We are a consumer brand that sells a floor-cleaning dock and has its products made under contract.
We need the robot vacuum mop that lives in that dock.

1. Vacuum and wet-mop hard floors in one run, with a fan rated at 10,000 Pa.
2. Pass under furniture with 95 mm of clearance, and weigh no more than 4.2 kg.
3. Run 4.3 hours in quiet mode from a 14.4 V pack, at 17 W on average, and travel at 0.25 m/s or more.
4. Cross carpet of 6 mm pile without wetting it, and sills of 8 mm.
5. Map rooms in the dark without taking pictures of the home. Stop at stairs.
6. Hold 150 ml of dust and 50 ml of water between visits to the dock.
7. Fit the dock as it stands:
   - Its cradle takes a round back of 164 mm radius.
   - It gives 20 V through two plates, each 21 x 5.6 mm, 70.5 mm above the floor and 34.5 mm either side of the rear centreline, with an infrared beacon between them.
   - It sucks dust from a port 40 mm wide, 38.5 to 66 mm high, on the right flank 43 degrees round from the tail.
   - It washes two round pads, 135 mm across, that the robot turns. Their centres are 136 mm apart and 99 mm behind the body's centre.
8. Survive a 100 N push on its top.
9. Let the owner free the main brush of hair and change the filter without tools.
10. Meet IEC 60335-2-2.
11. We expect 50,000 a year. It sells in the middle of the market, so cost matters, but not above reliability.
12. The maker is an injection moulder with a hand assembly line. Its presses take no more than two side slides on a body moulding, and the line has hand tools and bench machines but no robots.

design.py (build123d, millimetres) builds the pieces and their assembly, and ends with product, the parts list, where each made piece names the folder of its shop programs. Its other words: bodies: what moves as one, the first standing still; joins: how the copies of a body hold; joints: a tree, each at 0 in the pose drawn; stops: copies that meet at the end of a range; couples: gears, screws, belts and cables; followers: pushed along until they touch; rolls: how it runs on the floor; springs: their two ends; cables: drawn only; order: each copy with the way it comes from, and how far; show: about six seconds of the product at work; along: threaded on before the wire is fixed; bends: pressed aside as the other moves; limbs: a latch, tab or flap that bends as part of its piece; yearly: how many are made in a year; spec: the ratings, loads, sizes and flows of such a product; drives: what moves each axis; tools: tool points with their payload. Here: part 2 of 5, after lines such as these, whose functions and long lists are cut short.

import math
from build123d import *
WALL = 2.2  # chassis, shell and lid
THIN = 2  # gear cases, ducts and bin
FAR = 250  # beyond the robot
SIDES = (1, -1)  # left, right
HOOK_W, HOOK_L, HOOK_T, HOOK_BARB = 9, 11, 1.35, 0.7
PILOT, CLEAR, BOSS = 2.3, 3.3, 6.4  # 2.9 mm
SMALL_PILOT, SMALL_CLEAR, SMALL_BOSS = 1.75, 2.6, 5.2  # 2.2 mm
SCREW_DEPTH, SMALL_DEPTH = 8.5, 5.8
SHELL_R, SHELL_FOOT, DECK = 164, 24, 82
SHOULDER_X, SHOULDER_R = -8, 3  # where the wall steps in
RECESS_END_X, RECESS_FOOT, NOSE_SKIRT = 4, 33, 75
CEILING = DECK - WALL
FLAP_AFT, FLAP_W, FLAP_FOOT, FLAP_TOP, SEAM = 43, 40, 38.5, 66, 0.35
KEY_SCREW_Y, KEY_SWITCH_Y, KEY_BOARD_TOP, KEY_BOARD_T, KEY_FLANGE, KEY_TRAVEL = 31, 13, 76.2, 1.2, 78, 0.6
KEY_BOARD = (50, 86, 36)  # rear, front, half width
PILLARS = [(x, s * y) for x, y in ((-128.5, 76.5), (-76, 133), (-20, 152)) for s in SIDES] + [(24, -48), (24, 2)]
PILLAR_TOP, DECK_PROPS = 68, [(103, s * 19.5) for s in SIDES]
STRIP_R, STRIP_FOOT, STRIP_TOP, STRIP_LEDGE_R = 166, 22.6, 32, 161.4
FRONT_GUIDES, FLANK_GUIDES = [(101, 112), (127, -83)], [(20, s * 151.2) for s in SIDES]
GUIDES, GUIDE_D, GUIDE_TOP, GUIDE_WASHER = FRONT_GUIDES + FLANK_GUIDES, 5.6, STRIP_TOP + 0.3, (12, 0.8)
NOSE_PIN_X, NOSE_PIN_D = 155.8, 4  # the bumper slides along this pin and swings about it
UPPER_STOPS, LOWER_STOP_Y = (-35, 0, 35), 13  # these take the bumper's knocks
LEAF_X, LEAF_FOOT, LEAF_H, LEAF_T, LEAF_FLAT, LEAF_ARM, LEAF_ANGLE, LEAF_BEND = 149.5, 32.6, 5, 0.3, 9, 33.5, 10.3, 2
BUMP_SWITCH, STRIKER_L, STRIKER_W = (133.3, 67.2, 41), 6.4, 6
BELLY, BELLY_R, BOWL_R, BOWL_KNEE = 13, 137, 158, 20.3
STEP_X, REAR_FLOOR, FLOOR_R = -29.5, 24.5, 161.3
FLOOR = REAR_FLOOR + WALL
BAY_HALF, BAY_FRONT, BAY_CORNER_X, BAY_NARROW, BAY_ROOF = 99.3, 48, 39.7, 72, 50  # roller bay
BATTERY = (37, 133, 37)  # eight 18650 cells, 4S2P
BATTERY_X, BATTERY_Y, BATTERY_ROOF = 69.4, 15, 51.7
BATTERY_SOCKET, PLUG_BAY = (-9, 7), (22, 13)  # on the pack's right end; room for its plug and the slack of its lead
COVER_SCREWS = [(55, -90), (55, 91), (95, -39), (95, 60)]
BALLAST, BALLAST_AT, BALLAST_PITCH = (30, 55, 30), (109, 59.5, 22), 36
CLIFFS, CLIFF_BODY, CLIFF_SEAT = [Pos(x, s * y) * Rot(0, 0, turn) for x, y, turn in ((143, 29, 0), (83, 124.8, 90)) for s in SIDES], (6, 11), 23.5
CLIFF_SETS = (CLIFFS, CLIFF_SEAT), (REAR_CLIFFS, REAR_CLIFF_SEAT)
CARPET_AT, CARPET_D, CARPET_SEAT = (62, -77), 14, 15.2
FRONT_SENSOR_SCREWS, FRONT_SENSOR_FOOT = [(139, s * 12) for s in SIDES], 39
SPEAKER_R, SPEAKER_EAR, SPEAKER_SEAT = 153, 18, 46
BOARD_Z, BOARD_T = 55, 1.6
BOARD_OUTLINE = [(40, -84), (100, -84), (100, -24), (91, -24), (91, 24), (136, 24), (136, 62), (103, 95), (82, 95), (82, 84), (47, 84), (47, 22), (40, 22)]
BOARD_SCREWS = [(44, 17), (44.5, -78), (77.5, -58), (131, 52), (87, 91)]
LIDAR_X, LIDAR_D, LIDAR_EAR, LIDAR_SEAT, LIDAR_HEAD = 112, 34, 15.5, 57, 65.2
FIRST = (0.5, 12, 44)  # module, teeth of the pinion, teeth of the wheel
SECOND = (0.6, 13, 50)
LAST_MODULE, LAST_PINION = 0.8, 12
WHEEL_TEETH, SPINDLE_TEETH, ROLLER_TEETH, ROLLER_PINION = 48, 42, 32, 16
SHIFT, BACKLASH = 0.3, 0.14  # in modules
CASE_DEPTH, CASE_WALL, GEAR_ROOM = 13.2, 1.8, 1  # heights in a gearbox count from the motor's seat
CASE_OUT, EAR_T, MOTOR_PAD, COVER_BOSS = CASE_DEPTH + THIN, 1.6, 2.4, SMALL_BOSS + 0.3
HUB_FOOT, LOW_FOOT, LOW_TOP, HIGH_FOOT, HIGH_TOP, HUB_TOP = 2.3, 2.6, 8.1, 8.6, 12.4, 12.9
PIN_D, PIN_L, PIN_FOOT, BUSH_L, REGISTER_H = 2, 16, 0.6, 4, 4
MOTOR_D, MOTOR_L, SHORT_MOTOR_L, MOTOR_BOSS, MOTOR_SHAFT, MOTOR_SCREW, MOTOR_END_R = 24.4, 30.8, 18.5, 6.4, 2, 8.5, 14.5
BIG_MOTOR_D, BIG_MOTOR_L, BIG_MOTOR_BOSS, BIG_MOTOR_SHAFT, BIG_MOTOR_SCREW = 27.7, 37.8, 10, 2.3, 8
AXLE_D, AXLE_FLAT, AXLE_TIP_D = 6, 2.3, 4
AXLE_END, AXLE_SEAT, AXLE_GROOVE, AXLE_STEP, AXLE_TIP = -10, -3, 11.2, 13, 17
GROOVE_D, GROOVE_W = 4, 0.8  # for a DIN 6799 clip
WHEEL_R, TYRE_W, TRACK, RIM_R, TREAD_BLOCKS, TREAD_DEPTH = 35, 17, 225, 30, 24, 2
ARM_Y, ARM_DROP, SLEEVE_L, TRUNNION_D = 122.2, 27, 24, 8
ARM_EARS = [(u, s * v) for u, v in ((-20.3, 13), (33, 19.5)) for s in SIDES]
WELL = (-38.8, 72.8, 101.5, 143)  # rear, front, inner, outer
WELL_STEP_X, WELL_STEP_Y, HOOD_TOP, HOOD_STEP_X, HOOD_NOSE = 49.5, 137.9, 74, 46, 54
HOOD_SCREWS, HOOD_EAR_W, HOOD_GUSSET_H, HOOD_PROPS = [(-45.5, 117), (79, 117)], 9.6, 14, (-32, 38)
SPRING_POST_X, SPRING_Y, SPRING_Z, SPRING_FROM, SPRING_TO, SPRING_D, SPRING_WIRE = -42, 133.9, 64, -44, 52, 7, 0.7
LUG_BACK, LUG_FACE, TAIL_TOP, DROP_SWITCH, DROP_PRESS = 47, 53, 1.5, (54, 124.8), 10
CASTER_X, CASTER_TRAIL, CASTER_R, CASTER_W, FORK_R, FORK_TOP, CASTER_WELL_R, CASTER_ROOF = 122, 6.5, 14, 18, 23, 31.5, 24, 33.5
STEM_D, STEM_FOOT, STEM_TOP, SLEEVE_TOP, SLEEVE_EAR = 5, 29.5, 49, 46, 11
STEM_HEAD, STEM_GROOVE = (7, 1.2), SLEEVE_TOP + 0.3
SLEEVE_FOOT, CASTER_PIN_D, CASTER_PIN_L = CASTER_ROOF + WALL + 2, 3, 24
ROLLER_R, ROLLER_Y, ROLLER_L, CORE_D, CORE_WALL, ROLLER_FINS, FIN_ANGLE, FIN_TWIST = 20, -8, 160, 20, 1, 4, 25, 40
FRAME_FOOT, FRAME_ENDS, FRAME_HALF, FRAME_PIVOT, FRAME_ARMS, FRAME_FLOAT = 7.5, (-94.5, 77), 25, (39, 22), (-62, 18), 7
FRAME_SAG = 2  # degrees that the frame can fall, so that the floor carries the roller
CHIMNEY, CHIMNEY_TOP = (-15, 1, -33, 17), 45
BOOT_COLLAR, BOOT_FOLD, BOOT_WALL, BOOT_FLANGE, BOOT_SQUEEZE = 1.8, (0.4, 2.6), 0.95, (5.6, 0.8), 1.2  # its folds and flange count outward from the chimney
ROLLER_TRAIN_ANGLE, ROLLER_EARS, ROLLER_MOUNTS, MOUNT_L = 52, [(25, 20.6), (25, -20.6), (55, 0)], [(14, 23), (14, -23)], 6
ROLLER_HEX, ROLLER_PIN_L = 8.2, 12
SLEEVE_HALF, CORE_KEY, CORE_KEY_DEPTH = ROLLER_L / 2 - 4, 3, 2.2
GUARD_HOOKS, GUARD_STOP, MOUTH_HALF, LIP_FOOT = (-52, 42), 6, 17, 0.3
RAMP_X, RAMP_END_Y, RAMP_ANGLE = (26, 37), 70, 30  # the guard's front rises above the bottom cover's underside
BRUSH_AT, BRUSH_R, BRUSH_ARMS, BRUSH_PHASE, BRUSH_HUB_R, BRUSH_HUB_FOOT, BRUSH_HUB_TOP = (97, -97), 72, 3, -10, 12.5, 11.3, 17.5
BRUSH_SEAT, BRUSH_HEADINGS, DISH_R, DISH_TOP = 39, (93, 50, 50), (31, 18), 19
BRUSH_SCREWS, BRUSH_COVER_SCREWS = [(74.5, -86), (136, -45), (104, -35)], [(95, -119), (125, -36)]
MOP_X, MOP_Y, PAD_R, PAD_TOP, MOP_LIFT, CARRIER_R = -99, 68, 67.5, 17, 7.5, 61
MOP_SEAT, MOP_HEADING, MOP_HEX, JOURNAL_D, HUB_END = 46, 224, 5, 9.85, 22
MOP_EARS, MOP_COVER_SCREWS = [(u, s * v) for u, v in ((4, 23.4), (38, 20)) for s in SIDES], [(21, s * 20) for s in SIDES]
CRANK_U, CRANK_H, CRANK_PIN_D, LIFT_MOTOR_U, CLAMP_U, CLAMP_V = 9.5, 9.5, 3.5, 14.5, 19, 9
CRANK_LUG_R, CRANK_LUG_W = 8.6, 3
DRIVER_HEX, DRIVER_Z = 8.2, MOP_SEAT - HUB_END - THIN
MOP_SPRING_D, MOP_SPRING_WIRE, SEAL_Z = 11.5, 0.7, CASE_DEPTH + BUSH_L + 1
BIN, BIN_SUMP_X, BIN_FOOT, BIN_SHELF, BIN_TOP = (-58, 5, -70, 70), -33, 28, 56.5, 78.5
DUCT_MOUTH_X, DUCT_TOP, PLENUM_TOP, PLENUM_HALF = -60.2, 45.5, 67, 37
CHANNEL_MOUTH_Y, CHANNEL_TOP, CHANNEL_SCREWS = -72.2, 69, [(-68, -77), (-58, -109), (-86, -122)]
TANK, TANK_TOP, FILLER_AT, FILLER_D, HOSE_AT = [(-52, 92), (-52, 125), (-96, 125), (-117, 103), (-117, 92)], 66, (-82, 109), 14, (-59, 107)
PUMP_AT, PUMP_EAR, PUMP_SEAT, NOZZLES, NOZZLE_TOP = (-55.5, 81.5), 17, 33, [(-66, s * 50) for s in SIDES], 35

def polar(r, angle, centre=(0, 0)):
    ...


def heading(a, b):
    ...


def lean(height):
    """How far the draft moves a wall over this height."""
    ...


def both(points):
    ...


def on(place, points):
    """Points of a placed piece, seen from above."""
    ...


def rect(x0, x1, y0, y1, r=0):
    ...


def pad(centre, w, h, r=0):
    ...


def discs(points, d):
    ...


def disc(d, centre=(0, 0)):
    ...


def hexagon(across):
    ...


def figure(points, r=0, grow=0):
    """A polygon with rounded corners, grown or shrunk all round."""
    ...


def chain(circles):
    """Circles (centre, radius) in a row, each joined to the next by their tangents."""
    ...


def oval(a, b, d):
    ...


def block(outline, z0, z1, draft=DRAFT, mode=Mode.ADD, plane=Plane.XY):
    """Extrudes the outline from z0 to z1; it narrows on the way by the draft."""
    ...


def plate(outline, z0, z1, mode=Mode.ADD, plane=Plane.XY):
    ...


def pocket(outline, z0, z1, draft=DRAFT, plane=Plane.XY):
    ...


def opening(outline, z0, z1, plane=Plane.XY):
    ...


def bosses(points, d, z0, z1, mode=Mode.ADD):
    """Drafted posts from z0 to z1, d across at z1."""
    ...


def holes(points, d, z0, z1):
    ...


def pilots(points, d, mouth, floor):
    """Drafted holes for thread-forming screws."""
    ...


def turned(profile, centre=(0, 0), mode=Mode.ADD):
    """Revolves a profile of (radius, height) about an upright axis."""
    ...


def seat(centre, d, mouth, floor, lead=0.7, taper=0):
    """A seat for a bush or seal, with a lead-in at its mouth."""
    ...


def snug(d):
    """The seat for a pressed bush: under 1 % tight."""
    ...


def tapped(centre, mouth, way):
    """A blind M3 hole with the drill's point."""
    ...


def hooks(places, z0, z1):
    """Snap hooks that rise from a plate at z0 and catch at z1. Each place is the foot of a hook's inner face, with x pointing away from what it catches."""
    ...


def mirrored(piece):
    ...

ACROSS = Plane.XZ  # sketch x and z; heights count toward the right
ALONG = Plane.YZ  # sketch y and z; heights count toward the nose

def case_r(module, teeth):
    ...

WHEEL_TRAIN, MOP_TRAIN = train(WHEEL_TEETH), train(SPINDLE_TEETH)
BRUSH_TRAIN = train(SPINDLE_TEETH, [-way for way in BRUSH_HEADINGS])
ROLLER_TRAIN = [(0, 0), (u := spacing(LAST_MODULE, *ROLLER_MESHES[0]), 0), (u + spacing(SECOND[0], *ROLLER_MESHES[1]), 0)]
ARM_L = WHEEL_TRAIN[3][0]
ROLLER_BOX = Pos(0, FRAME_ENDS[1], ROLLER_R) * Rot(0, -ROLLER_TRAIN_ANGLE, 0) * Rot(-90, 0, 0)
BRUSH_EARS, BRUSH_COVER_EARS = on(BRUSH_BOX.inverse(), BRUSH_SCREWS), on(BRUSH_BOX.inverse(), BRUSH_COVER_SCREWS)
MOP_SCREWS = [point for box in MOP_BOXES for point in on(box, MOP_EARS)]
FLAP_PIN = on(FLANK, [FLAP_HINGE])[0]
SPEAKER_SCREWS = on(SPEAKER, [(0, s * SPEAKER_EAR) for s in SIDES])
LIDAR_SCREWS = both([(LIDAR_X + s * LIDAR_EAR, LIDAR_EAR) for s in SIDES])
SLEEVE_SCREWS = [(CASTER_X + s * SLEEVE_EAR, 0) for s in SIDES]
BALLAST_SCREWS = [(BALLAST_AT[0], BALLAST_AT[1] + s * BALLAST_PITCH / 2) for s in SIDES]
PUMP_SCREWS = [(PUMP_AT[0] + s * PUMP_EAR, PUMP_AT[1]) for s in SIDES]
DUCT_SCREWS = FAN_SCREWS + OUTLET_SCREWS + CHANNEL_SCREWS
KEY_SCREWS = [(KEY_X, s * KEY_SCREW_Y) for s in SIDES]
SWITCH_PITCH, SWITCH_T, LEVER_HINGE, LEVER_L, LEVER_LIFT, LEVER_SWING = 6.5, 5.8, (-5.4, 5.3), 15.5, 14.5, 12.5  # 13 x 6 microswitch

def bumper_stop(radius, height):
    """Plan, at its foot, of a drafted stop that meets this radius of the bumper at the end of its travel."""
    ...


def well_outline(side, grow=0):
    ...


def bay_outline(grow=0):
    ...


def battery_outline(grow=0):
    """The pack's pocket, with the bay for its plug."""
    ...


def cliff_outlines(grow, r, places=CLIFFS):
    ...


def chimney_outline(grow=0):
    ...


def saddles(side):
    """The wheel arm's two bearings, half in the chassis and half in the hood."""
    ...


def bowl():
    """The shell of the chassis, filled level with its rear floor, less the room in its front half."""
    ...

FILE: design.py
def make_chassis():
    caster, roof, caster_top = (CASTER_X, 0), BAY_ROOF + WALL, CASTER_ROOF + WALL
    mops, switch_x, switch_y, switch_z = both([(MOP_X, MOP_Y)]), *BUMP_SWITCH
    mop_seat, brush_seat = MOP_SEAT - CASE_OUT, BRUSH_SEAT - CASE_OUT
    with BuildPart() as chassis:
        outline = bowl()

        # housings that open downward
        block(bay_outline(WALL), BELLY, roof)
        block(battery_outline(THIN), BELLY, BATTERY_ROOF + THIN)
        block(well_outline(1, WALL) + well_outline(-1, WALL), BELLY, WHEEL_R)
        bosses([caster], 2 * (CASTER_WELL_R + THIN), BELLY, caster_top)
        bosses(PILLARS, BOSS + 3.8, BELLY, PILLAR_TOP)
        block(cliff_outlines(2.7, 3), BELLY, CLIFF_SEAT)
        bosses(BALLAST_SCREWS, 10.4, BELLY, BALLAST_AT[2])
        bosses([CARPET_AT], CARPET_D + 3.6, BELLY, CARPET_SEAT + 3)

        # bosses and ribs
        for points, d, top in ((both(HOOD_SCREWS), BOSS, WHEEL_R), (MOP_SCREWS, BOSS, mop_seat), (BRUSH_SCREWS, BOSS, brush_seat), (BOARD_SCREWS[1:], BOSS, BOARD_Z),
                               (COVER_SCREWS, SMALL_BOSS, BELLY + 7.5), (LIDAR_SCREWS, SMALL_BOSS, LIDAR_SEAT), (SPEAKER_SCREWS, SMALL_BOSS, SPEAKER_SEAT),
                               (PUMP_SCREWS, SMALL_BOSS, PUMP_SEAT), (NOZZLES, 4, NOZZLE_TOP - 4), (NOZZLES, 2.6, NOZZLE_TOP), ([FLAP_PIN], 4.6, FLAP_FOOT - 0.5), (GUIDES, GUIDE_D, GUIDE_TOP),
                               ([(NOSE_PIN_X, 0)], NOSE_PIN_D, STRIP_TOP - 0.2), (FRONT_SENSOR_SCREWS, SMALL_BOSS, FRONT_SENSOR_FOOT), (SLEEVE_SCREWS, SMALL_BOSS, SLEEVE_FOOT), (DECK_PROPS, 4, CEILING - 0.1),
                               (both([(SPRING_POST_X, SPRING_Y)]), 6, SPRING_Z - 0.6), (both([(SPRING_POST_X, SPRING_Y)]), 3, SPRING_Z + 4)):
            bosses(points, d, BELLY, top)
        ties = [(oval((x, y), (x - math.copysign(4.5, x), y), 5.4), WHEEL_R) for x, y in both(HOOD_SCREWS)]  # bosses that stand near a wall are joined to it
        ties += [(oval((x, y), polar(CASTER_WELL_R + 1, heading(caster, (x, y)), caster), 4.8), caster_top) for x, y in LIDAR_SCREWS]
        ties += [(rect(x - w, x + w, y, math.copysign(WELL[3] + 1, y)), top) for (x, y), w, top in [*[(p, 3.6, WHEEL_R) for p in PILLARS[4:6]], *[(p, 2.2, STRIP_TOP - THIN - 0.5) for p in FLANK_GUIDES]]]
        ties += [(rect(BATTERY_X, x, y - 2.3, y + 2.3), BATTERY_ROOF) for x, y in LIDAR_SCREWS if x < LIDAR_X]
        ties += [(rect(x - 3, x + 2.6, y, 0.9 * y), BAY_ROOF) for x, y in BOARD_SCREWS[1::3]]
        ties += [(rect(x - 5, x + 2.6, y - 2.6, y + 4.6), BAY_ROOF) for x, y in BOARD_SCREWS[2:3]]
        ties += [(oval(prop, polar(CASTER_WELL_R + 1, heading(caster, prop), caster), 4.6) + oval(prop, screw, 4.4), caster_top) for prop, screw in zip(DECK_PROPS, LIDAR_SCREWS[1::2])]
        ties += [(rect(WELL[1] + 1, x, math.copysign(HOOD_SCREWS[1][1], y), y + math.copysign(CLIFF_BODY[0] / 2 + 2.6, y)), CLIFF_SEAT - 1) for x, y in [on(place, [(0, 0)])[0] for place in CLIFFS[2:]]]
        ties += [(rect(x - 8, x, y - 1.2, y + 1.2), SPRING_Z - 6) for x, y in both([(SPRING_POST_X, SPRING_Y)])]
        ties += [(rect(CASTER_X + 21, FAR, y - 1.1, y + 1.1) & bumper_stop(STRIP_LEDGE_R, STRIP_TOP - THIN - BELLY), STRIP_TOP) for y in (LOWER_STOP_Y, -LOWER_STOP_Y)]
        for tie, top in [*ties, (rect(CASTER_X + CASTER_WELL_R + 1, LEAF_X, -6.5, 6.5), LEAF_FOOT - 0.5)]:
            block(tie, BELLY, top)
        ribs = sum((pad(p, 1.8, GUIDE_WASHER[0]) + pad(p, GUIDE_WASHER[0], 1.8) for p in GUIDES), pad((NOSE_PIN_X, 0), 1.8, 14) + rect(LEAF_X, NOSE_PIN_X, -1.3, 1.3))
        block(ribs, BELLY, STRIP_TOP - THIN - 0.05)  # the strip slides on these
        block(sum((pad((switch_x, s * switch_y), 3.2, 12.4, 1.5) for s in SIDES), Sketch()), BELLY, switch_z)
        plate(discs(both([(switch_x, switch_y + k * SWITCH_PITCH / 2) for k in SIDES]), 1.9), switch_z, switch_z + SWITCH_T - 0.5)
        block(pad((LEAF_X, 0), 2.4, 18) + pad((LEAF_X + 1.4, 0), 3, 3.6) + pad((LEAF_X - 1, 6.5), 3, 3.6) + pad((LEAF_X - 1, -6.5), 3, 3.6), BELLY, LEAF_FOOT)  # the bumper spring is pinched between three pegs
        plate(rect(LEAF_X - 2, LEAF_X + 0.02, 5, 8) + rect(LEAF_X - 2, LEAF_X + 0.02, -8, -5) + rect(LEAF_X + LEAF_T - 0.02, LEAF_X + 2.5, -1.5, 1.5), LEAF_FOOT, LEAF_FOOT + LEAF_H + 1)
        block((disc(2 * BOWL_R) - disc(2 * (BOWL_R - WALL))) & rect(SHOULDER_X - 2, RECESS_END_X + 1, 0, FAR), FLOOR, RECESS_FOOT - 0.3)
        block((disc(2 * BOWL_R) - disc(2 * (BOWL_R - WALL))) & rect(SHOULDER_X - 2, RECESS_END_X + 1, -FAR, 0), FLOOR, RECESS_FOOT - 0.3)
        plate(rect(DUCT_MOUTH_X - 2, DUCT_MOUTH_X, -PLENUM_HALF + 2.4, PLENUM_HALF - 2.4) + rect(-55.6, -35.4, CHANNEL_MOUTH_Y - 2, CHANNEL_MOUTH_Y), FLOOR, FLOOR + 3)  # sills
        plate(figure(TANK, 5.5, 1.3) - figure(TANK, 4, -0.2), FLOOR, FLOOR + 3)  # locates the tank
        plate(sum((rect(-55, -36, y - 0.8, y + 0.8) for y in (-58, 0, 58)), Sketch()), FLOOR, BIN_FOOT)  # the bin stands on these
        plate(sum((rect(-26, 2, y - 0.8, y + 0.8) for y in (-58, 58)), Sketch()), roof, roof + 3)
        bosses(BOARD_SCREWS[:1], BOSS, BAY_ROOF, BOARD_Z)

        # two ribs and a fence, each with a lead-in, hold the bin against its gaskets
        ahead, beside = BIN_SUMP_X - lean(BIN_SHELF - FLOOR) + 0.04, BIN[3] - lean(BIN_TOP - FLOOR) + 0.04
        lead_in = lambda face: figure([(face - 1, BAY_ROOF - 6.5), (face + 1.5, BAY_ROOF + 0.1), (face - 1, BAY_ROOF + 0.1)])
        for y in (-40, 40):
            block(rect(ahead, STEP_X - 0.8, y - 1.1, y + 1.1), FLOOR, BAY_ROOF)
            opening(lead_in(ahead), -y - 2, -y + 2, ACROSS)
        block(rect(BIN[0] + 8, STEP_X - 0.8, beside, beside + 2.6), FLOOR, BAY_ROOF)
        opening(lead_in(beside), BIN[0], BIN_SUMP_X + 0.5, ALONG)

        # the underside
        plate(outline, BELLY, DECK, Mode.INTERSECT)
        turned([(BELLY_R, BELLY), (BOWL_R - 0.4, BOWL_KNEE), (BOWL_R, REAR_FLOOR), (FAR, REAR_FLOOR), (FAR, BELLY)], mode=Mode.SUBTRACT)
        pocket(rect(-FAR, STEP_X + 0.8, -FAR, FAR), BELLY, REAR_FLOOR, 3)
        turned([(0, BELLY), (DISH_R[0], BELLY), (DISH_R[1], DISH_TOP), (0, DISH_TOP)], BRUSH_AT, Mode.SUBTRACT)
        pocket(bay_outline(), BELLY, BAY_ROOF)
        pocket(battery_outline(), BELLY, BATTERY_ROOF)
        pocket(well_outline(1) + well_outline(-1), BELLY, WHEEL_R)
        bosses([caster], 2 * CASTER_WELL_R, BELLY, CASTER_ROOF, Mode.SUBTRACT)
        bosses(PILLARS, BOSS, BELLY, PILLAR_TOP - 2, Mode.SUBTRACT)
        pocket(cliff_outlines(1, 1.5), BELLY, CLIFF_SEAT - 2)
        bosses(BOARD_SCREWS[1:], 3, BELLY, BOARD_Z - SCREW_DEPTH - 2.5, Mode.SUBTRACT)
        bosses(BALLAST_SCREWS, 6.6, BELLY, BALLAST_AT[2] - 2, Mode.SUBTRACT)

        # in the roller bay: pivot saddles, the upper stop, a boss for the board
        for y, s in zip(FRAME_ARMS, (-1, 1)):
            block(rect(FRAME_PIVOT[0] - 5.5, BAY_FRONT + 0.5, y + s * 2, y + s * 5), BAY_ROOF, FRAME_PIVOT[1] - 2.6)
            opening(figure([(FRAME_PIVOT[0] - 2.8, 15), (FRAME_PIVOT[0] + 2.8, 15), (FRAME_PIVOT[0] + 2.65, FRAME_PIVOT[1] + 2.65), (FRAME_PIVOT[0] - 2.65, FRAME_PIVOT[1] + 2.65)]), -y - s * 1, -y - s * 6, ACROSS)
        plate(pad((0, FRAME_ARMS[0]), 12, 2), BAY_ROOF, 47.8)
        block(oval(BOARD_SCREWS[0], (BAY_FRONT - 2, BOARD_SCREWS[0][1]), BOSS), BAY_ROOF, BAY_ROOF - 5)

        # openings
        pocket(rect(6, BAY_FRONT - 2, 28, BAY_HALF - 2, 2) + rect(-18, 10, 69, BAY_HALF - 2, 2), roof, 40)  # roller motor and gearbox
        opening(chimney_outline(BOOT_FOLD[1] + BOOT_WALL + 0.3), BAY_ROOF, roof)
        pocket(pad((BATTERY_X + BATTERY_SOCKET[0], BATTERY_Y - BATTERY[1] / 2 - PLUG_BAY[1]), 12, 10, 1), BATTERY_ROOF + THIN, 43)  # battery lead
        pocket(Rot(0, 0, heading((0, 0), BRUSH_AT)) * rect(BOWL_R - 5, FAR, -11, 11), FLOOR, brush_seat - 0.2)  # the brush's gearbox reaches over the rim, behind the strip
        for s in SIDES:
            pocket(rect(BAY_CORNER_X - 2, BAY_CORNER_X + 6, s * (BAY_HALF - 3), s * (WELL[2] + 2)), roof, WHEEL_R)
            saddles(s)
            pocket(rect(WELL[1] - 2, WELL[1] + 3, s * (ARM_Y - 4), s * (ARM_Y + CASE_DEPTH + 0.7)), WHEEL_R, 22.5)  # the arm's drop stop swings here
        for places, top in CLIFF_SETS:
            opening(cliff_outlines(0, 0.8, places), top - 2, top)
            pocket(cliff_outlines(1.2, 1.6, places), FLOOR, top)  # the sensors' heads clear the rim
        holes([CARPET_AT], CARPET_D + 0.2, CARPET_SEAT, CARPET_SEAT + 3)
        holes([CARPET_AT], CARPET_D - 2.4, BELLY, CARPET_SEAT)
        holes([caster], 10.4, CASTER_ROOF, caster_top)
        holes([BRUSH_AT], 15, DISH_TOP, DISH_TOP + WALL)
        holes(mops, 18.8, REAR_FLOOR, FLOOR)
        holes(PILLARS + DUCT_SCREWS + BALLAST_SCREWS, CLEAR, BELLY, PILLAR_TOP)
        holes(NOZZLES, 2, REAR_FLOOR, NOZZLE_TOP - 5)
        holes(NOZZLES, 1.1, REAR_FLOOR, NOZZLE_TOP)
        holes([FLAP_PIN], PIN_D - 0.02, REAR_FLOOR, FLAP_FOOT)
        for points, top in ((both(HOOD_SCREWS), WHEEL_R), (MOP_SCREWS, mop_seat), (BOARD_SCREWS, BOARD_Z), (GUIDES, GUIDE_TOP)):
            pilots(points, PILOT, top, top - SCREW_DEPTH - 1)
        holes(BRUSH_SCREWS, PILOT, brush_seat, BELLY)
        for points, top in ((LIDAR_SCREWS, LIDAR_SEAT), (SPEAKER_SCREWS, SPEAKER_SEAT), (PUMP_SCREWS, PUMP_SEAT), (FRONT_SENSOR_SCREWS, FRONT_SENSOR_FOOT),
                            (SLEEVE_SCREWS, SLEEVE_FOOT), (COVER_SCREWS, BELLY + SMALL_DEPTH + 0.2)):
            holes(points, SMALL_PILOT, top, top - SMALL_DEPTH - 0.2)
    return chassis.part


def cover_tongues():
    """From where to where, across the robot, the bottom cover reaches under the roller frame's arms."""
    return [sorted((y - s * 4, y + s * 5.5)) for y, s in zip(FRAME_ARMS, (-1, 1))]


def make_bottom_cover():
    """Closes the battery pocket, lies under the wheel motors and holds the roller frame's pivots. Its bevelled edge slides over a sill."""
    foot, rear = BELLY - WALL, RAMP_X[1] + 1
    tongues = [corner for y0, y1 in cover_tongues()[::-1] for corner in ((rear, y1), (29.5, y1), (29.5, y0), (rear, y0))]
    outline = figure([(rear, -73), (46, -73), (46, -113), (65, -113), (65, -84), (74, -68), (88, -51), (100, -44), (100, -32), (93, -27), (93, 27), (100, 32), (100, 88), (70, 113), (46, 113),
                      (46, 73), (rear, 73), *tongues], 1.6)
    with BuildPart() as cover:
        plate(outline, foot, BELLY)
        chamfer(cover.faces().sort_by(Axis.Z)[0].edges(), 1.4)
        for y, s in zip(FRAME_ARMS, (-1, 1)):
            block(pad((FRAME_PIVOT[0], y + s * 3.5), 9, 2.2), BELLY, FRAME_PIVOT[1] - 2.65)
            block(pad((31.5, y), 2.2, 6), BELLY, FRAME_PIVOT[1] - 3.5 - (FRAME_PIVOT[0] - 30.4) * math.tan(math.radians(FRAME_SAG)))  # the frame's lower stop
        plate(sum((pad((BATTERY_X + x, BATTERY_Y), 1.4, BATTERY[1] - 10) for x in (-10, 10)), Sketch()), BELLY, BELLY + 1)
        opening(oval(CARPET_AT, (CARPET_AT[0] + 20, CARPET_AT[1]), CARPET_D - 2), foot, BELLY)
        holes(COVER_SCREWS, SMALL_CLEAR, foot, BELLY)
        holes(COVER_SCREWS, 4.8, foot, foot + 1)
    return cover.part


def make_ballast():
    """Brings the centre of mass 15 mm ahead of the wheels."""
    with BuildPart() as ballast:
        plate(pad((0, 0), *BALLAST[:2]), 0, BALLAST[2])
        for s in SIDES:
            tapped((0, s * BALLAST_PITCH / 2), 0, 1)
    return ballast.part


def make_main_board():
    with BuildPart() as board:
        plate(figure(BOARD_OUTLINE, 1.5), 0, BOARD_T)
        holes(BOARD_SCREWS, 3.2, 0, BOARD_T)
    return board.part


def make_key_board():
    rear, front, half = KEY_BOARD
    with BuildPart() as board:
        plate(rect(rear, front, -half, half, 1.5), 0, KEY_BOARD_T)
        holes(KEY_SCREWS, 2.7, 0, KEY_BOARD_T)
    return board.part


# ---------------------------------------------------------------- gears and their cases

def toothed(module, teeth, shift):
    """Involute outline, 20 degrees, with a tooth on +x."""
    pressure, pitch = math.radians(20), module * teeth / 2
    base, root, tip = pitch * math.cos(pressure), pitch + module * (shift - 1.25), pitch + module * (shift + 0.95)
    involute = lambda angle: math.tan(angle) - angle
    thickness = module * (math.pi / 2 + 2 * shift * math.tan(pressure) - BACKLASH / 2)
    half = lambda r: math.degrees(thickness / 2 / pitch + involute(pressure) - involute(math.acos(min(base / r, 1))))
    radii = (root, (max(root, base) + tip) / 2, tip)
    with BuildSketch() as outline:
        with BuildLine():
            for k in range(teeth):
                at, step = k * 360 / teeth, 360 / teeth
                ThreePointArc(*(polar(r, at - half(r)) for r in radii))
                Line(polar(tip, at - half(tip)), polar(tip, at + half(tip)))
                ThreePointArc(*(polar(r, at + half(r)) for r in radii[::-1]))
                Line(polar(root, at + half(root)), polar(root, at + step - half(root)))
        make_face()
    return outline.sketch


def gear_wheel(module, teeth, z0, z1, hub_d, web=2):
    """A toothed rim on a web that is cored from both sides."""
    plate(toothed(module, teeth, -SHIFT), z0, z1)
    ring, deep = disc(module * (teeth - 3.1) - 3.4) - disc(hub_d), (z1 - z0 - web) / 2
    opening(ring, z0, z0 + deep)
    opening(ring, z1, z1 - deep)


def flatted(d, flat):
    return disc(d) & rect(-d, d, -d, flat)


def two_flats(d, flat):
    return disc(d) & rect(-d, d, -flat, flat)


def make_motor_pinion():
    with BuildPart() as pinion:
        plate(toothed(*FIRST[:2], SHIFT), LOW_FOOT + 0.4, LOW_TOP + 0.3)
        holes([(0, 0)], MOTOR_SHAFT - 0.06, 0, CASE_DEPTH)
    return pinion.part


def make_first_gear():
    with BuildPart() as gear:
        gear_wheel(FIRST[0], FIRST[2], LOW_TOP - 3.4, LOW_TOP, 9.4)
        plate(toothed(*SECOND[:2], SHIFT), LOW_TOP, HUB_TOP)
        plate(disc(5), HUB_FOOT, LOW_TOP)
        holes([(0, 0)], PIN_D + 0.15, 0, CASE_DEPTH)
    return gear.part


def make_second_gear():
    with BuildPart() as gear:
        gear_wheel(SECOND[0], SECOND[2], HIGH_FOOT, HIGH_TOP, 12)
        plate(toothed(LAST_MODULE, LAST_PINION, SHIFT), HUB_FOOT, HIGH_FOOT)
        opening(disc(10) - disc(5), HIGH_TOP, HIGH_TOP - 1.8)
        plate(disc(5), HIGH_TOP, HUB_TOP)
        holes([(0, 0)], PIN_D + 0.15, 0, CASE_DEPTH)
    return gear.part


def axle_gear(teeth, foot, top, round_end):
    """An output gear, pressed on the axle's flats between its shoulder and the clip."""
    with BuildPart() as gear:
        gear_wheel(LAST_MODULE, teeth, LOW_FOOT, LOW_TOP, 10.4, 2.4)
        plate(disc(10.4), HUB_FOOT, LOW_TOP)
        block(disc(10.4), LOW_TOP, top)
        if foot > HUB_FOOT:
            opening(disc(11), HUB_FOOT, foot)
        opening(two_flats(AXLE_D - 0.11, AXLE_FLAT), foot, top)
        opening(disc(AXLE_D + 0.4), *round_end)
    return gear.part


def make_wheel_gear():
    return axle_gear(WHEEL_TEETH, HUB_FOOT, AXLE_GROOVE, (HUB_FOOT, LOW_FOOT))


def make_brush_gear():
    return axle_gear(SPINDLE_TEETH, CASE_OUT - AXLE_GROOVE, HUB_TOP, (CASE_OUT - LOW_FOOT, HUB_TOP))


def make_mop_gear():
    """Its hollow hub runs in two bushes and ends in a hexagon for the driver. The spindle slides in it loosely, and carries no torque."""
    with BuildPart() as gear:
        gear_wheel(LAST_MODULE, SPINDLE_TEETH, LOW_FOOT, LOW_TOP, 11.6, 2.4)
        block(disc(11.6), LOW_FOOT + 2, HUB_FOOT)
        block(disc(11.6), LOW_TOP, HUB_TOP)
        block(disc(JOURNAL_D), HUB_FOOT, -2.5)
        block(disc(JOURNAL_D + 0.05), HUB_TOP, HUB_END)
        plate(hexagon(DRIVER_HEX), HUB_END, HUB_END + THIN)
        for end in (-2.5, HUB_END + THIN):
            pocket(hexagon(MOP_HEX + 0.25 + 2 * lean(abs(end - LOW_TOP))), end, LOW_TOP)
    return gear.part


def make_roller_pinion():
    with BuildPart() as pinion:
        plate(toothed(SECOND[0], ROLLER_PINION, SHIFT), HIGH_FOOT - 0.3, HUB_TOP - 0.2)
        plate(disc(6), HIGH_FOOT - 3.3, HIGH_FOOT)
        holes([(0, 0)], BIG_MOTOR_SHAFT - 0.06, 0, CASE_DEPTH)
    return pinion.part


def make_roller_gear():
    with BuildPart() as gear:
        gear_wheel(LAST_MODULE, ROLLER_TEETH, LOW_FOOT, LOW_TOP, 11.6, 2.4)
        block(disc(11.6), LOW_FOOT + 2, HUB_FOOT)
        block(disc(JOURNAL_D), HUB_FOOT, -3)
        block(hexagon(ROLLER_HEX), -3, -6.8)  # drives the roller
        block(hexagon(ROLLER_HEX - 2 * lean(3.8)), -6.8, -9, 12)  # leads it in, and lets it tilt out
        block(disc(3.8), LOW_TOP, HUB_TOP)
        plate(disc(2.9), HUB_TOP, CASE_DEPTH + BUSH_L - 0.7)
        pocket(disc(4), -9, LOW_TOP - 2.4)
    return gear.part


def case_circles(centres, teeth, end_r=MOTOR_END_R):
    radii = [case_r(LAST_MODULE, teeth), case_r(SECOND[0], SECOND[2]), *([case_r(FIRST[0], FIRST[2]) + 0.3] * (len(centres) - 3)), end_r]
    return list(zip(centres, radii))


WHEEL_CASE = case_circles(WHEEL_TRAIN, WHEEL_TEETH, MOTOR_END_R + 0.3)[::3]
MOP_CASE = [circle for k, circle in enumerate(case_circles(MOP_TRAIN, SPINDLE_TEETH)) if k != 2]
BRUSH_CASE = case_circles(BRUSH_TRAIN, SPINDLE_TEETH)
ROLLER_CASE = case_circles(ROLLER_TRAIN, ROLLER_TEETH, 16)


def motor_screws(centres, apart=MOTOR_SCREW):
    return [polar(apart, heading(*centres[-2:]) + s * 90, centres[-1]) for s in SIDES]


def ears(points, circles, d):
    """Round ears, each tied to the nearest part of the case."""
    nearest = lambda p: min(circles, key=lambda c: math.dist(c[0], p) - c[1])[0]
    return sum((oval(p, tuple((3 * a + b) / 4 for a, b in zip(p, nearest(p))), d) for p in points), Sketch())


def case_shell(circles, mode=Mode.ADD, floor=0):
    for pair in zip(circles, circles[1:]):
        block(chain(pair), CASE_DEPTH, floor, mode=mode)


def case_room(circles, centres, bush_d, boss=MOTOR_BOSS, apart=MOTOR_SCREW):
    """The room for the gears, the motor's seat, the gear pins and the output bush."""
    case_shell([(c, r - CASE_WALL) for c, r in circles], Mode.SUBTRACT, THIN)
    block(disc(bush_d + 4), 0, -3)
    plate(discs(motor_screws(centres, apart), 5.4), THIN, MOTOR_PAD)
    seat((0, 0), snug(bush_d), THIN, THIN - BUSH_L)
    holes([(0, 0)], bush_d - 3, 0, -3)
    holes(centres[1:-1], PIN_D - 0.015, PIN_FOOT, THIN)
    holes(centres[-1:], boss + 0.1, 0, THIN)
    holes(motor_screws(centres, apart), 2.8, 0, MOTOR_PAD)


def cover_plate(circles, lugs, centres, bush_d, through):
    """A flat cover; its blind holes carry the gear pins' far ends and shut them in. Two tapered arcs enter the case before the pins reach it."""
    floor = CASE_DEPTH + BUSH_L
    plate(chain(circles) + lugs, CASE_DEPTH, CASE_OUT)
    plate(discs(centres[1:-1], 5), CASE_OUT, PIN_FOOT + PIN_L + 1)
    block(disc(bush_d + 4), CASE_OUT, floor + 1)
    for (centre, r), (other, _) in (circles[:2], circles[:-3:-1]):
        fit, tip = r - CASE_WALL - 0.1, CASE_DEPTH - REGISTER_H
        arc = turned([(fit - 1.4, CASE_DEPTH), (fit, CASE_DEPTH), (fit - 0.1, tip + 1), (fit - 0.6, tip), (fit - 1.3, tip)], centre, Mode.PRIVATE)
        add(arc & block(Pos(*centre) * Rot(0, 0, heading(other, centre)) * rect(0, r, -0.6 * r, 0.6 * r), CASE_DEPTH, tip, mode=Mode.PRIVATE))
    seat((0, 0), snug(bush_d), CASE_DEPTH, floor)
    for centre in centres[1:-1]:
        seat(centre, PIN_D + 0.03, CASE_DEPTH, PIN_FOOT + PIN_L + 0.1)
    if through:
        pocket(disc(bush_d - 2.8), floor, floor + 1, 5)

def make_right_wheel_arm():
    """The gear case is the swing arm; the motor's sleeve is its inner pivot."""
    pivot, lug = WHEEL_TRAIN[3], SPRING_Z - WHEEL_R
    dropped = Pos(*pivot) * Rot(0, 0, -ARM_DROP)
    finger = DROP_SWITCH[0] + LEVER_HINGE[1] + LEVER_L * math.sin(math.radians(LEVER_LIFT - DROP_PRESS)) + 0.1 - ARM_L
    with BuildPart() as arm:
        case_shell(WHEEL_CASE)
        bosses(ARM_EARS, SMALL_BOSS, CASE_DEPTH, 0)
        block(rect(-30, -21, TAIL_TOP - 3, TAIL_TOP), CASE_DEPTH, 0)  # upper stop
        plate(figure([(44, 14), (LUG_FACE, 13), (LUG_FACE, lug - 3), (LUG_FACE - 2, lug - 1.2), (LUG_FACE - 2, lug + 1.2), (LUG_FACE, lug + 2.5), (LUG_FACE, lug + 4), (LUG_BACK, lug + 4), (LUG_BACK, lug - 6)]),
              CASE_DEPTH, CASE_DEPTH - 3)  # takes the spring's hook
        block(disc(2 * MOTOR_END_R - 2 * lean(CASE_DEPTH), pivot), 0, -SLEEVE_L)
        block(rect(ARM_L - 16, ARM_L - 13, -1.2, 1.2), 0, WELL[2] - ARM_Y + 0.6)  # bears on the well's wall
        block(dropped * rect(13.2, 18, -3, 0), CASE_DEPTH, -3)  # lower stop
        block(dropped * rect(finger, finger + 2, 12.8, 23), CASE_DEPTH, 5)  # presses the drop switch in the last 7 degrees
        pocket(disc(MOTOR_D + 0.3 + 2 * lean(SLEEVE_L), pivot), -SLEEVE_L, 0)
        case_room(WHEEL_CASE, WHEEL_TRAIN, 10)
        pilots(ARM_EARS, SMALL_PILOT, CASE_DEPTH, 2)
    return arm.part


def make_left_wheel_arm():
    return mirrored(make_right_wheel_arm())


def make_wheel_arm_cover():
    with BuildPart() as cover:
        cover_plate(WHEEL_CASE, discs(ARM_EARS, COVER_BOSS), WHEEL_TRAIN, 8, False)
        block(disc(TRUNNION_D, WHEEL_TRAIN[3]), CASE_OUT, CASE_OUT + 3)  # outer pivot
        holes(WHEEL_TRAIN[3:], 4, CASE_OUT + 3, CASE_OUT)
        holes(ARM_EARS, SMALL_CLEAR, CASE_DEPTH, CASE_OUT)
    return cover.part


def clamp_screws():
    return [(CLAMP_U, s * CLAMP_V) for s in SIDES]


def make_mop_gear_case():
    bed = -(CRANK_H - 5)
    with BuildPart() as case:
        case_shell(MOP_CASE)
        plate(ears(MOP_EARS, MOP_CASE, 7), CASE_DEPTH, CASE_DEPTH - EAR_T)
        block(ears(MOP_COVER_SCREWS, MOP_CASE, COVER_BOSS), CASE_DEPTH, 0)
        bosses(clamp_screws(), SMALL_BOSS, 0, bed - 10)  # the lift motor lies between these
        for u in (LIFT_MOTOR_U + 2, LIFT_MOTOR_U + 18):
            block(rect(u - 0.8, u + 0.8, -5, 5), 0, bed)
        block(rect(LIFT_MOTOR_U - 1.05, LIFT_MOTOR_U, -5, 5), 0, bed - 2)  # a lip and two pegs cage its gearbox lengthwise
        block(sum((rect(LIFT_MOTOR_U + 9.05, LIFT_MOTOR_U + 10.8, s * 4.8, s * 6.3) for s in SIDES), Sketch()), 0, bed - 1.2)
        stops = sum((rect(CRANK_U + 0.5, LIFT_MOTOR_U - 1.2, s * (CRANK_LUG_R - 1.7), s * (CRANK_LUG_R + 0.9)) for s in SIDES), Sketch())
        block(stops, 0, CRANK_LUG_W / 2 - CRANK_H)  # the crank's lug meets one when the pad is up, the other when it is down
        case_room(MOP_CASE, MOP_TRAIN, 14)
        pilots(MOP_COVER_SCREWS, SMALL_PILOT, CASE_DEPTH, 2)
        holes(MOP_EARS, CLEAR, CASE_DEPTH, CASE_DEPTH - EAR_T)
        pilots(clamp_screws(), SMALL_PILOT, bed - 10, -1)
    return case.part


def make_mop_gear_cover():
    with BuildPart() as cover:
        cover_plate(MOP_CASE, ears(MOP_EARS, MOP_CASE, 7) + ears(MOP_COVER_SCREWS, MOP_CASE, COVER_BOSS), MOP_TRAIN, 14, True)
        block(disc(17.7), SEAL_Z, SEAL_Z + 3, 2)
        seat((0, 0), 13.96, SEAL_Z + 3, SEAL_Z, taper=lean(3))  # lip seal
        pilots(MOP_EARS, CLEAR, CASE_DEPTH, CASE_OUT)
        holes(MOP_COVER_SCREWS, SMALL_CLEAR, CASE_DEPTH, CASE_OUT)
    return cover.part


def make_brush_gear_case():
    with BuildPart() as case:
        case_shell(BRUSH_CASE)
        plate(ears(BRUSH_EARS, BRUSH_CASE, 7), CASE_DEPTH, CASE_DEPTH - EAR_T)
        block(ears(BRUSH_COVER_EARS, BRUSH_CASE, COVER_BOSS), CASE_DEPTH, 0)
        case_room(BRUSH_CASE, BRUSH_TRAIN, 8)
        pilots(BRUSH_COVER_EARS, SMALL_PILOT, CASE_DEPTH, 2)
        holes(BRUSH_EARS, CLEAR, CASE_DEPTH, CASE_DEPTH - EAR_T)
    return case.part


def make_brush_gear_cover():
    with BuildPart() as cover:
        cover_plate(BRUSH_CASE, ears(BRUSH_EARS, BRUSH_CASE, 7) + ears(BRUSH_COVER_EARS, BRUSH_CASE, COVER_BOSS), BRUSH_TRAIN, 10, True)
        holes(BRUSH_COVER_EARS, SMALL_CLEAR, CASE_DEPTH, CASE_OUT)
        holes(BRUSH_EARS, CLEAR, CASE_DEPTH, CASE_OUT)
    return cover.part


def make_roller_gear_case():
    """It is screwed to the frame from outside, through two counterbored bosses."""
    with BuildPart() as case:
        case_shell(ROLLER_CASE)
        block(ears(ROLLER_EARS, ROLLER_CASE, COVER_BOSS), CASE_DEPTH, 0)
        block(ears(ROLLER_MOUNTS, ROLLER_CASE, 8), CASE_DEPTH, 0)
        case_room(ROLLER_CASE, ROLLER_TRAIN, 14, BIG_MOTOR_BOSS, BIG_MOTOR_SCREW)
        pilots(ROLLER_EARS, SMALL_PILOT, CASE_DEPTH, 2)
        bosses(ROLLER_MOUNTS, 4.8, CASE_DEPTH, THIN, Mode.SUBTRACT)
        holes(ROLLER_MOUNTS, SMALL_CLEAR, 0, THIN)
    return case.part


def make_roller_gear_cover():
    with BuildPart() as cover:
        cover_plate(ROLLER_CASE, ears(ROLLER_EARS, ROLLER_CASE, COVER_BOSS), ROLLER_TRAIN, 6, False)
        holes(ROLLER_EARS, SMALL_CLEAR, CASE_DEPTH, CASE_OUT)
    return cover.part


def make_axle():
    """For the wheels and the side brush: two flats each for gear and hub, a groove for the clip, M3 in the hub's end."""
    r, tip = AXLE_D / 2 - 0.02, AXLE_TIP_D / 2 - 0.02
    with BuildPart() as axle:
        turned([(0, AXLE_END), (r - 0.3, AXLE_END), (r, AXLE_END + 0.3), (r, AXLE_STEP - 0.3), (r - 0.3, AXLE_STEP), (tip, AXLE_STEP), (tip, AXLE_TIP - 0.3), (tip - 0.3, AXLE_TIP), (0, AXLE_TIP)])
        tapped((0, 0), AXLE_END, 1)
        opening(disc(AXLE_D) - disc(GROOVE_D), AXLE_GROOVE, AXLE_GROOVE + GROOVE_W)
        for z0, z1 in ((AXLE_END, AXLE_SEAT), (LOW_FOOT, AXLE_STEP)):
            opening(disc(AXLE_D + 1) - two_flats(AXLE_D + 2, AXLE_FLAT), z0, z1)
    return axle.part


# ---------------------------------------------------------------- wheels and caster

TYRE_OUT = ARM_Y - TRACK / 2 - TYRE_W / 2  # the tyre's edges, counted as in its gearbox
TYRE_NEAR, TYRE_MIDDLE, TYRE_FAR = -TYRE_OUT, -TYRE_OUT - TYRE_W / 2, -TYRE_OUT - TYRE_W


def rim(mode):
    """The hub's outside. Cross ribs key the tread against turning, a ring rib against sliding off."""
    keys = sum((Rot(0, 0, 30 * k) * rect(RIM_R - 1, RIM_R + 0.9, -0.9, 0.9) for k in range(12)), Sketch())
    for edge, s in zip((TYRE_NEAR, TYRE_FAR), SIDES):
        block(disc(2 * RIM_R), TYRE_MIDDLE, edge, mode=mode)
        block(keys, TYRE_MIDDLE, edge - s * 2, mode=mode)
    plate(disc(2 * RIM_R + 3), TYRE_MIDDLE - 1, TYRE_MIDDLE + 1, mode)


def make_wheel_hub():
    web = AXLE_END - THIN
    with BuildPart() as hub:
        rim(Mode.ADD)
        pocket(disc(2 * (RIM_R - THIN)), TYRE_NEAR, AXLE_END)
        pocket(disc(2 * (RIM_R - THIN) - 0.4), TYRE_FAR, web)
        block(disc(10.4), AXLE_END, AXLE_SEAT - 0.2)
        for k in range(6):
            block(Rot(0, 0, 60 * k) * rect(4.5, RIM_R - 1.5, -0.7, 0.7), AXLE_END, AXLE_END + 4.5)
        opening(two_flats(AXLE_D - 0.09, AXLE_FLAT - 0.02), AXLE_END, AXLE_SEAT)  # pressed on
        seat((0, 0), AXLE_D, AXLE_SEAT - 0.2, AXLE_SEAT - 0.7, 0.4)
        holes([(0, 0)], 3.4, web, AXLE_END)
    return hub.part


def make_tyre():
    """Two staggered rows of tread blocks, moulded over the hub."""
    middle, step = TYRE_MIDDLE, 360 / TREAD_BLOCKS
    with BuildPart() as tyre:
        turned([(0, TYRE_NEAR), (WHEEL_R - 1, TYRE_NEAR), (WHEEL_R - 0.2, TYRE_NEAR - 0.8), (WHEEL_R, middle), (WHEEL_R - 0.2, TYRE_FAR + 0.8), (WHEEL_R - 1, TYRE_FAR), (0, TYRE_FAR)])
        for edge, phase in ((TYRE_NEAR, 0.25), (TYRE_FAR, 0.75)):
            groove = figure([(WHEEL_R - TREAD_DEPTH, -1.1), (WHEEL_R + 1, -1.8), (WHEEL_R + 1, 1.8), (WHEEL_R - TREAD_DEPTH, 1.1)])
            pocket(Sketch([Rot(0, 0, step * (k + phase)) * groove.face() for k in range(TREAD_BLOCKS)]), edge, middle + math.copysign(0.6, edge - middle))
        rim(Mode.SUBTRACT)
    return tyre.part


def make_left_wheel_hood():
    x0, x1, y0, _ = WELL
    outer, inner = WALL - lean(WHEEL_R - BELLY), lean(WHEEL_R - BELLY)
    with BuildPart() as hood:
        block(well_outline(1, outer), WHEEL_R, HOOD_NOSE)
        block(well_outline(1, outer) & rect(-FAR, HOOD_STEP_X, 0, FAR), WHEEL_R, HOOD_TOP)
        for x, y in HOOD_SCREWS:  # ears between two gussets
            wall, tip = x - math.copysign(5.6, x), x + math.copysign(3.4, x)
            side = figure([(wall, WHEEL_R), (tip, WHEEL_R), (tip, WHEEL_R + THIN + 1), (wall, WHEEL_R + THIN + HOOD_GUSSET_H)])
            add(block(rect(wall, tip, y - HOOD_EAR_W / 2, y + HOOD_EAR_W / 2), WHEEL_R, HOOD_NOSE, mode=Mode.PRIVATE) & plate(side, 0, -FAR, Mode.PRIVATE, ACROSS))
            pocket(rect(wall + math.copysign(1.2, x), tip + math.copysign(1, x), y - 3.3, y + 3.3), HOOD_NOSE, WHEEL_R + THIN)
        block(sum((pad((x, ARM_Y + 3), 12, 1.8) for x in HOOD_PROPS), Sketch()), HOOD_TOP, CEILING - 0.1)  # a load on the deck goes through these straight to the wheel
        pocket(well_outline(1, inner), WHEEL_R, HOOD_NOSE - THIN)
        pocket(well_outline(1, inner) & rect(-FAR, HOOD_STEP_X - THIN, 0, FAR), WHEEL_R, HOOD_TOP - THIN)
        block(rect(x0 - 1, -25.5, ARM_Y + 1.5, ARM_Y + 4.5), HOOD_TOP - 1, WHEEL_R + TAIL_TOP)  # the arm's upper stop
        plate(discs([(DROP_SWITCH[0], DROP_SWITCH[1] + k * SWITCH_PITCH / 2) for k in SIDES], 1.9), HOOD_NOSE, HOOD_NOSE + SWITCH_T - 0.5)
        plate(disc(2 * BOWL_R), WHEEL_R, HOOD_TOP, Mode.INTERSECT)
        saddles(1)
        pocket(rect(STEP_X - WALL - 0.8, BAY_CORNER_X + WALL + 2.6, y0 - 5, y0 + 3), WHEEL_R, BAY_ROOF + WALL + 0.3)  # sits over the roller bay's wall
        pocket(rect(SPRING_POST_X - 5, x0 + 2, SPRING_Y - 4.4, SPRING_Y + 4.4), WHEEL_R, SPRING_Z + 4.5)  # over the spring's post
        pocket(rect(HOOD_STEP_X - 6, LUG_FACE + 0.9, SPRING_Y - 4.7, SPRING_Y + 3.6), HOOD_TOP, HOOD_NOSE - THIN - 0.5)  # the spring's lug swings here
        pocket(rect(DROP_SWITCH[0] + 5.4, x1 + 0.6, ARM_Y + 4, ARM_Y + CASE_DEPTH + 0.8), HOOD_NOSE, HOOD_NOSE - THIN - 0.5)  # and the finger for the switch here
        holes(HOOD_SCREWS, CLEAR, WHEEL_R, WHEEL_R + THIN)
    return hood.part


def make_right_wheel_hood():
    return mirrored(make_left_wheel_hood())


def make_wheel_spring():
    """Its eyes lie in the plane y = 0."""
    length, eye = SPRING_TO - SPRING_FROM, SPRING_D - SPRING_WIRE
    with BuildPart() as spring:
        plate(disc(SPRING_D) - disc(SPRING_D - 2 * SPRING_WIRE), eye - 1.7 * SPRING_WIRE, length - eye + 1.7 * SPRING_WIRE)
        for z in (eye / 2, length - eye / 2):
            plate(disc(SPRING_D - 0.02, (0, z)) - disc(eye - SPRING_WIRE, (0, z)), -SPRING_WIRE / 2, SPRING_WIRE / 2, plane=ACROSS)
        plate(disc(SPRING_D + 1), 0, length, Mode.INTERSECT)
    return spring.part


def make_caster_fork():
    """A cup about the swivel's axis, with two cheeks for the axle."""
    cheek = CASTER_W / 2 + 0.5
    with BuildPart() as fork:
        block(disc(2 * FORK_R), BELLY + 0.5, FORK_TOP, 1)
        fillet(fork.faces().sort_by(Axis.Z)[-1].edges(), 2)
        pocket(disc(2 * FORK_R - 3.6), BELLY + 0.5, STEM_FOOT, 1)
        for s in SIDES:
            inside = rect(-FORK_R, FORK_R, s * cheek, s * (cheek + 2.2))
            block(inside & disc(2 * FORK_R - 2.4), STEM_FOOT, BELLY + 0.5)
            plate(disc(7, (-CASTER_TRAIL, CASTER_R)), -s * (cheek + 0.2), -s * (cheek + 2), plane=ACROSS)
        block(disc(9.4), FORK_TOP, CASTER_ROOF + WALL + 1.8)
        holes([(0, 0)], STEM_D - 0.12, STEM_FOOT, CASTER_ROOF + WALL + 2)
        opening(disc(CASTER_PIN_D - 0.03, (-CASTER_TRAIL, CASTER_R)), -FORK_R, FORK_R, ACROSS)
    return fork.part


def make_caster_roller():
    half = CASTER_W / 2
    with BuildPart() as roller:
        with BuildSketch(Plane.XZ):
            with BuildLine():
                ThreePointArc((CASTER_R - 3, -half), (CASTER_R, 0), (CASTER_R - 3, half))
                Polyline((CASTER_R - 3, half), (0, half), (0, -half), (CASTER_R - 3, -half))
            make_face()
        revolve(axis=Axis.Z)
        for s in SIDES:  # cored from both ends
            turned([(3.4, s * half), (CASTER_R - 4.6, s * half), (CASTER_R - 4.8, s * 1), (3.6, s * 1)], mode=Mode.SUBTRACT)
            pocket(disc(3.2 + 2 * lean(half)), s * half, 0)
    return roller.part


def make_caster_stem():
    (head_d, head_h), r = STEM_HEAD, STEM_D / 2 - 0.02
    with BuildPart() as stem:
        turned([(0, STEM_FOOT - head_h), (head_d / 2, STEM_FOOT - head_h), (head_d / 2, STEM_FOOT), (r, STEM_FOOT), (r, STEM_TOP - 0.4), (r - 0.4, STEM_TOP), (0, STEM_TOP)])
        opening(disc(head_d) - disc(GROOVE_D), STEM_GROOVE, STEM_GROOVE + GROOVE_W)
    return stem.part


def make_caster_sleeve():
    foot = SLEEVE_FOOT
    with BuildPart() as sleeve:
        plate(oval((-SLEEVE_EAR, 0), (SLEEVE_EAR, 0), 7) + disc(13), foot, foot + THIN)
        block(disc(9.4), foot + THIN, SLEEVE_TOP)
        holes([(0, 0)], STEM_D + 0.15, foot, SLEEVE_TOP)
        holes([(s * SLEEVE_EAR, 0) for s in SIDES], SMALL_CLEAR, foot, foot + THIN)
    return sleeve.part


# ---------------------------------------------------------------- main roller

FRAME_SCREWS = [tuple((ROLLER_BOX * Pos(*p)).position)[::2] for p in ROLLER_MOUNTS]
GUARD_SNAPS = [Pos(0, y) * Rot(0, 0, turn) * Pos(FRAME_HALF + 0.1, 0) for y in GUARD_HOOKS for turn in (0, 180)], FRAME_FOOT, FRAME_FOOT + HOOK_L
IDLE_Y = ROLLER_Y - ROLLER_L / 2 - 2  # inner face of the bearing block


def frame_body(inset, z0):
    """The arch over the roller, with leaning sides and ends."""
    r, side = ROLLER_R + 2.9 - inset, 2
    with BuildSketch() as arch:
        with BuildLine():
            top = CenterArc((0, ROLLER_R), r, side, 180 - 2 * side)
            out = (top @ 0).X + ((top @ 0).Y - z0) * math.tan(math.radians(side))
            Polyline(top @ 1, (-out, z0), (out, z0), top @ 0)
        make_face()
    ends = block(rect(-40, 40, FRAME_ENDS[0] + inset * 1.2, FRAME_ENDS[1] - inset * 1.2 + (3 if inset == 0 else 0)), z0, 60, mode=Mode.PRIVATE)
    return plate(arch.sketch, -FRAME_ENDS[1], FAR, Mode.PRIVATE, ACROSS) & ends


def make_roller_frame():
    (px, pz), (y0, y1) = FRAME_PIVOT, FRAME_ENDS
    with BuildPart() as frame:
        add(frame_body(0, FRAME_FOOT))
        plate(rect(-FRAME_HALF, FRAME_HALF, y0, y1), FRAME_FOOT, FRAME_FOOT + THIN)
        for near in (GUARD_HOOKS[0] + HOOK_W / 2 + 0.2, GUARD_HOOKS[1] - HOOK_W / 2 - 0.2 - GUARD_STOP):  # stops beside the guard's hooks
            plate(rect(-FRAME_HALF - HOOK_T, FRAME_HALF + HOOK_T, near, near + GUARD_STOP), FRAME_FOOT, FRAME_FOOT + THIN)
        ramp = FRAME_FOOT + HOOK_L - 0.5  # the hooks catch on ramps of 45 degrees, which let go at about 30 N in all
        for y in GUARD_HOOKS:
            for s in SIDES:
                catch = [(FRAME_HALF - 3, FRAME_FOOT), (FRAME_HALF, FRAME_FOOT), (FRAME_HALF - 0.15, ramp), (FRAME_HALF - 3, ramp + 2.85)]
                add(block(rect(-FAR, FAR, y - HOOK_W / 2, y + HOOK_W / 2), FRAME_FOOT, ramp + 3, mode=Mode.PRIVATE) & plate(figure([(s * x, z) for x, z in catch]), -FAR, FAR, Mode.PRIVATE, ACROSS))
        block(chimney_outline(), ROLLER_R + 12, CHIMNEY_TOP)
        for y, s in zip(FRAME_ARMS, (-1, 1)):
            for z in (pz - 3.5, pz + 3.5):
                block(rect(ROLLER_R + 1.5, px + 3.5, y - 1.5, y + 1.5), pz, z)
            plate(figure([(y - 1.9, FRAME_FOOT), (y + 1.9, FRAME_FOOT), (y + 1.7, pz + 3.5), (y - 1.7, pz + 3.5)]), ROLLER_R + 1.5, FRAME_HALF, plane=ALONG)
            plate(disc(5, FRAME_PIVOT), -y, -y - s * 5.5, plane=ACROSS)
        for x, z in FRAME_SCREWS:  # bosses for the gearbox
            foot = FRAME_FOOT if x > 0 else z - 9
            plate(disc(5.6, (x, z)), -y1, MOUNT_L - y1, plane=ACROSS)
            add(block(rect(x - 5.2 * (x > 0) - 3 * (x < 0), x + 3, y1 - MOUNT_L - 0.2, y1 + 1), foot, z, mode=Mode.PRIVATE) & plate(rect(-FAR, FAR, 0, y1), foot, z, Mode.PRIVATE))
        add(frame_body(1.9, FRAME_FOOT), mode=Mode.SUBTRACT)
        pocket(chimney_outline(-1.6), ROLLER_R, CHIMNEY_TOP)
        opening(disc(18.3, (0, ROLLER_R)) + figure([(-9.15, ROLLER_R), (-9.4, 0), (9.4, 0), (9.15, ROLLER_R)]), -y1 - 1, -y1 + 2.7, ACROSS)  # the gearbox's pilot
        opening(figure([(-6.1, ROLLER_R + 6), (-6.3, 0), (6.3, 0), (6.1, ROLLER_R + 6)]), -y0 + 1, -y0 - 2.7, ACROSS)  # the bearing block
        opening(discs(FRAME_SCREWS, SMALL_PILOT), -y1 - 1, MOUNT_L - 0.4 - y1, ACROSS)
    return frame.part


def ramp_top():
    heel = FRAME_HALF + 1.6
    return [(heel, FRAME_FOOT), (RAMP_X[1], FRAME_FOOT + (RAMP_X[1] - heel) * math.tan(math.radians(RAMP_ANGLE)))]


def make_roller_guard():
    """Snaps under the frame and traps the roller's bearing block. Its ramp lifts the frame over sills and rug edges."""
    (y0, y1), (x0, x1), foot, front = FRAME_ENDS, RAMP_X, FRAME_FOOT - THIN, FRAME_HALF + 1.6
    with BuildPart() as guard:
        plate(rect(-front, front, y0 - 2, y1 - 0.5), foot, FRAME_FOOT)
        fillet(guard.edges().filter_by(Axis.Z).sort_by(Axis.X)[:2], 2)
        ramp = plate(figure([(x1, foot), (front, foot), *ramp_top()]), -FAR, FAR, Mode.PRIVATE, ACROSS)
        add(ramp & plate(rect(front, x1, y0 - 2, RAMP_END_Y), foot, BELLY + 1, Mode.PRIVATE))
        opening(figure([(x0, foot), (FAR, foot), polar(x1, RAMP_ANGLE, (x0, foot))]), -FAR, FAR, ACROSS)
        for near, far in cover_tongues():
            opening(rect(front + 1.4, FAR, near - 0.8, far + 0.8), foot, BELLY + 1)
        opening(rect(-MOUTH_HALF, MOUTH_HALF, ROLLER_Y - ROLLER_L / 2 + 1, ROLLER_Y + ROLLER_L / 2 - 1, 2), foot, FRAME_FOOT)
        hooks(*GUARD_SNAPS)
    return guard.part


def make_roller_lip():
    """A soft blade behind the roller stops the dirt that it throws back."""
    (y0, y1), top, x = FRAME_ENDS, FRAME_FOOT - THIN, -MOUTH_HALF
    with BuildPart() as lip:
        plate(rect(x - 7, x, y0 + 6, y1 - 6), top, top - 1)
        block(rect(x - 1.6, x, y0 + 6, y1 - 6), top - 1, LIP_FOOT, 5)
    return lip.part


def make_roller_core():
    with BuildPart() as core:
        plate(disc(CORE_D) - disc(CORE_D - 2 * CORE_WALL), -ROLLER_L / 2, ROLLER_L / 2)
        opening(oval((0, ROLLER_L / 2 - CORE_KEY_DEPTH), (0, ROLLER_L / 2 + CORE_KEY), CORE_KEY), 0, -CORE_D, ACROSS)  # takes the drive cap's key
    return core.part


def make_roller_sleeve():
    """Rubber blades in a V, which carry the dirt to the middle."""
    with BuildSketch() as section:
        Circle(CORE_D / 2 + 1.5)
        with PolarLocations(ROLLER_R - 5.02, ROLLER_FINS, FIN_ANGLE):
            Rectangle(10, 1.6)
    with BuildPart() as sleeve:
        loft([Pos(0, 0, k * SLEEVE_HALF / 2) * Rot(0, 0, abs(k) * FIN_TWIST / 2) * section.face() for k in range(-2, 3)], ruled=True)
        holes([(0, 0)], CORE_D, -SLEEVE_HALF, SLEEVE_HALF)
    return sleeve.part


def roller_plug():
    plate(disc(CORE_D + 2), 0, 1.5)
    block(disc(CORE_D - 2 * CORE_WALL - 0.04), 0, -8)


def make_roller_drive_cap():
    with BuildPart() as cap:
        roller_plug()
        plate(rect(0.04 - CORE_KEY / 2, CORE_KEY / 2 - 0.04, 0, CORE_D) & disc(CORE_D), 0, -CORE_KEY_DEPTH)
        pocket(disc(15), -8, -1)
        block(disc(12.6), -1, -7)
        pocket(hexagon(ROLLER_HEX + 0.4), 1.5, -5)
    return cap.part


def make_roller_idle_cap():
    """Holds the steel pin that runs in the bush. The bearing block's collar enters its groove and keeps hair out."""
    with BuildPart() as cap:
        roller_plug()
        pocket(disc(15) - disc(8), 1.5, -6.4)
        seat((0, 0), AXLE_TIP_D - 0.1, 1.5, -ROLLER_PIN_L / 2, 0.5)
    return cap.part
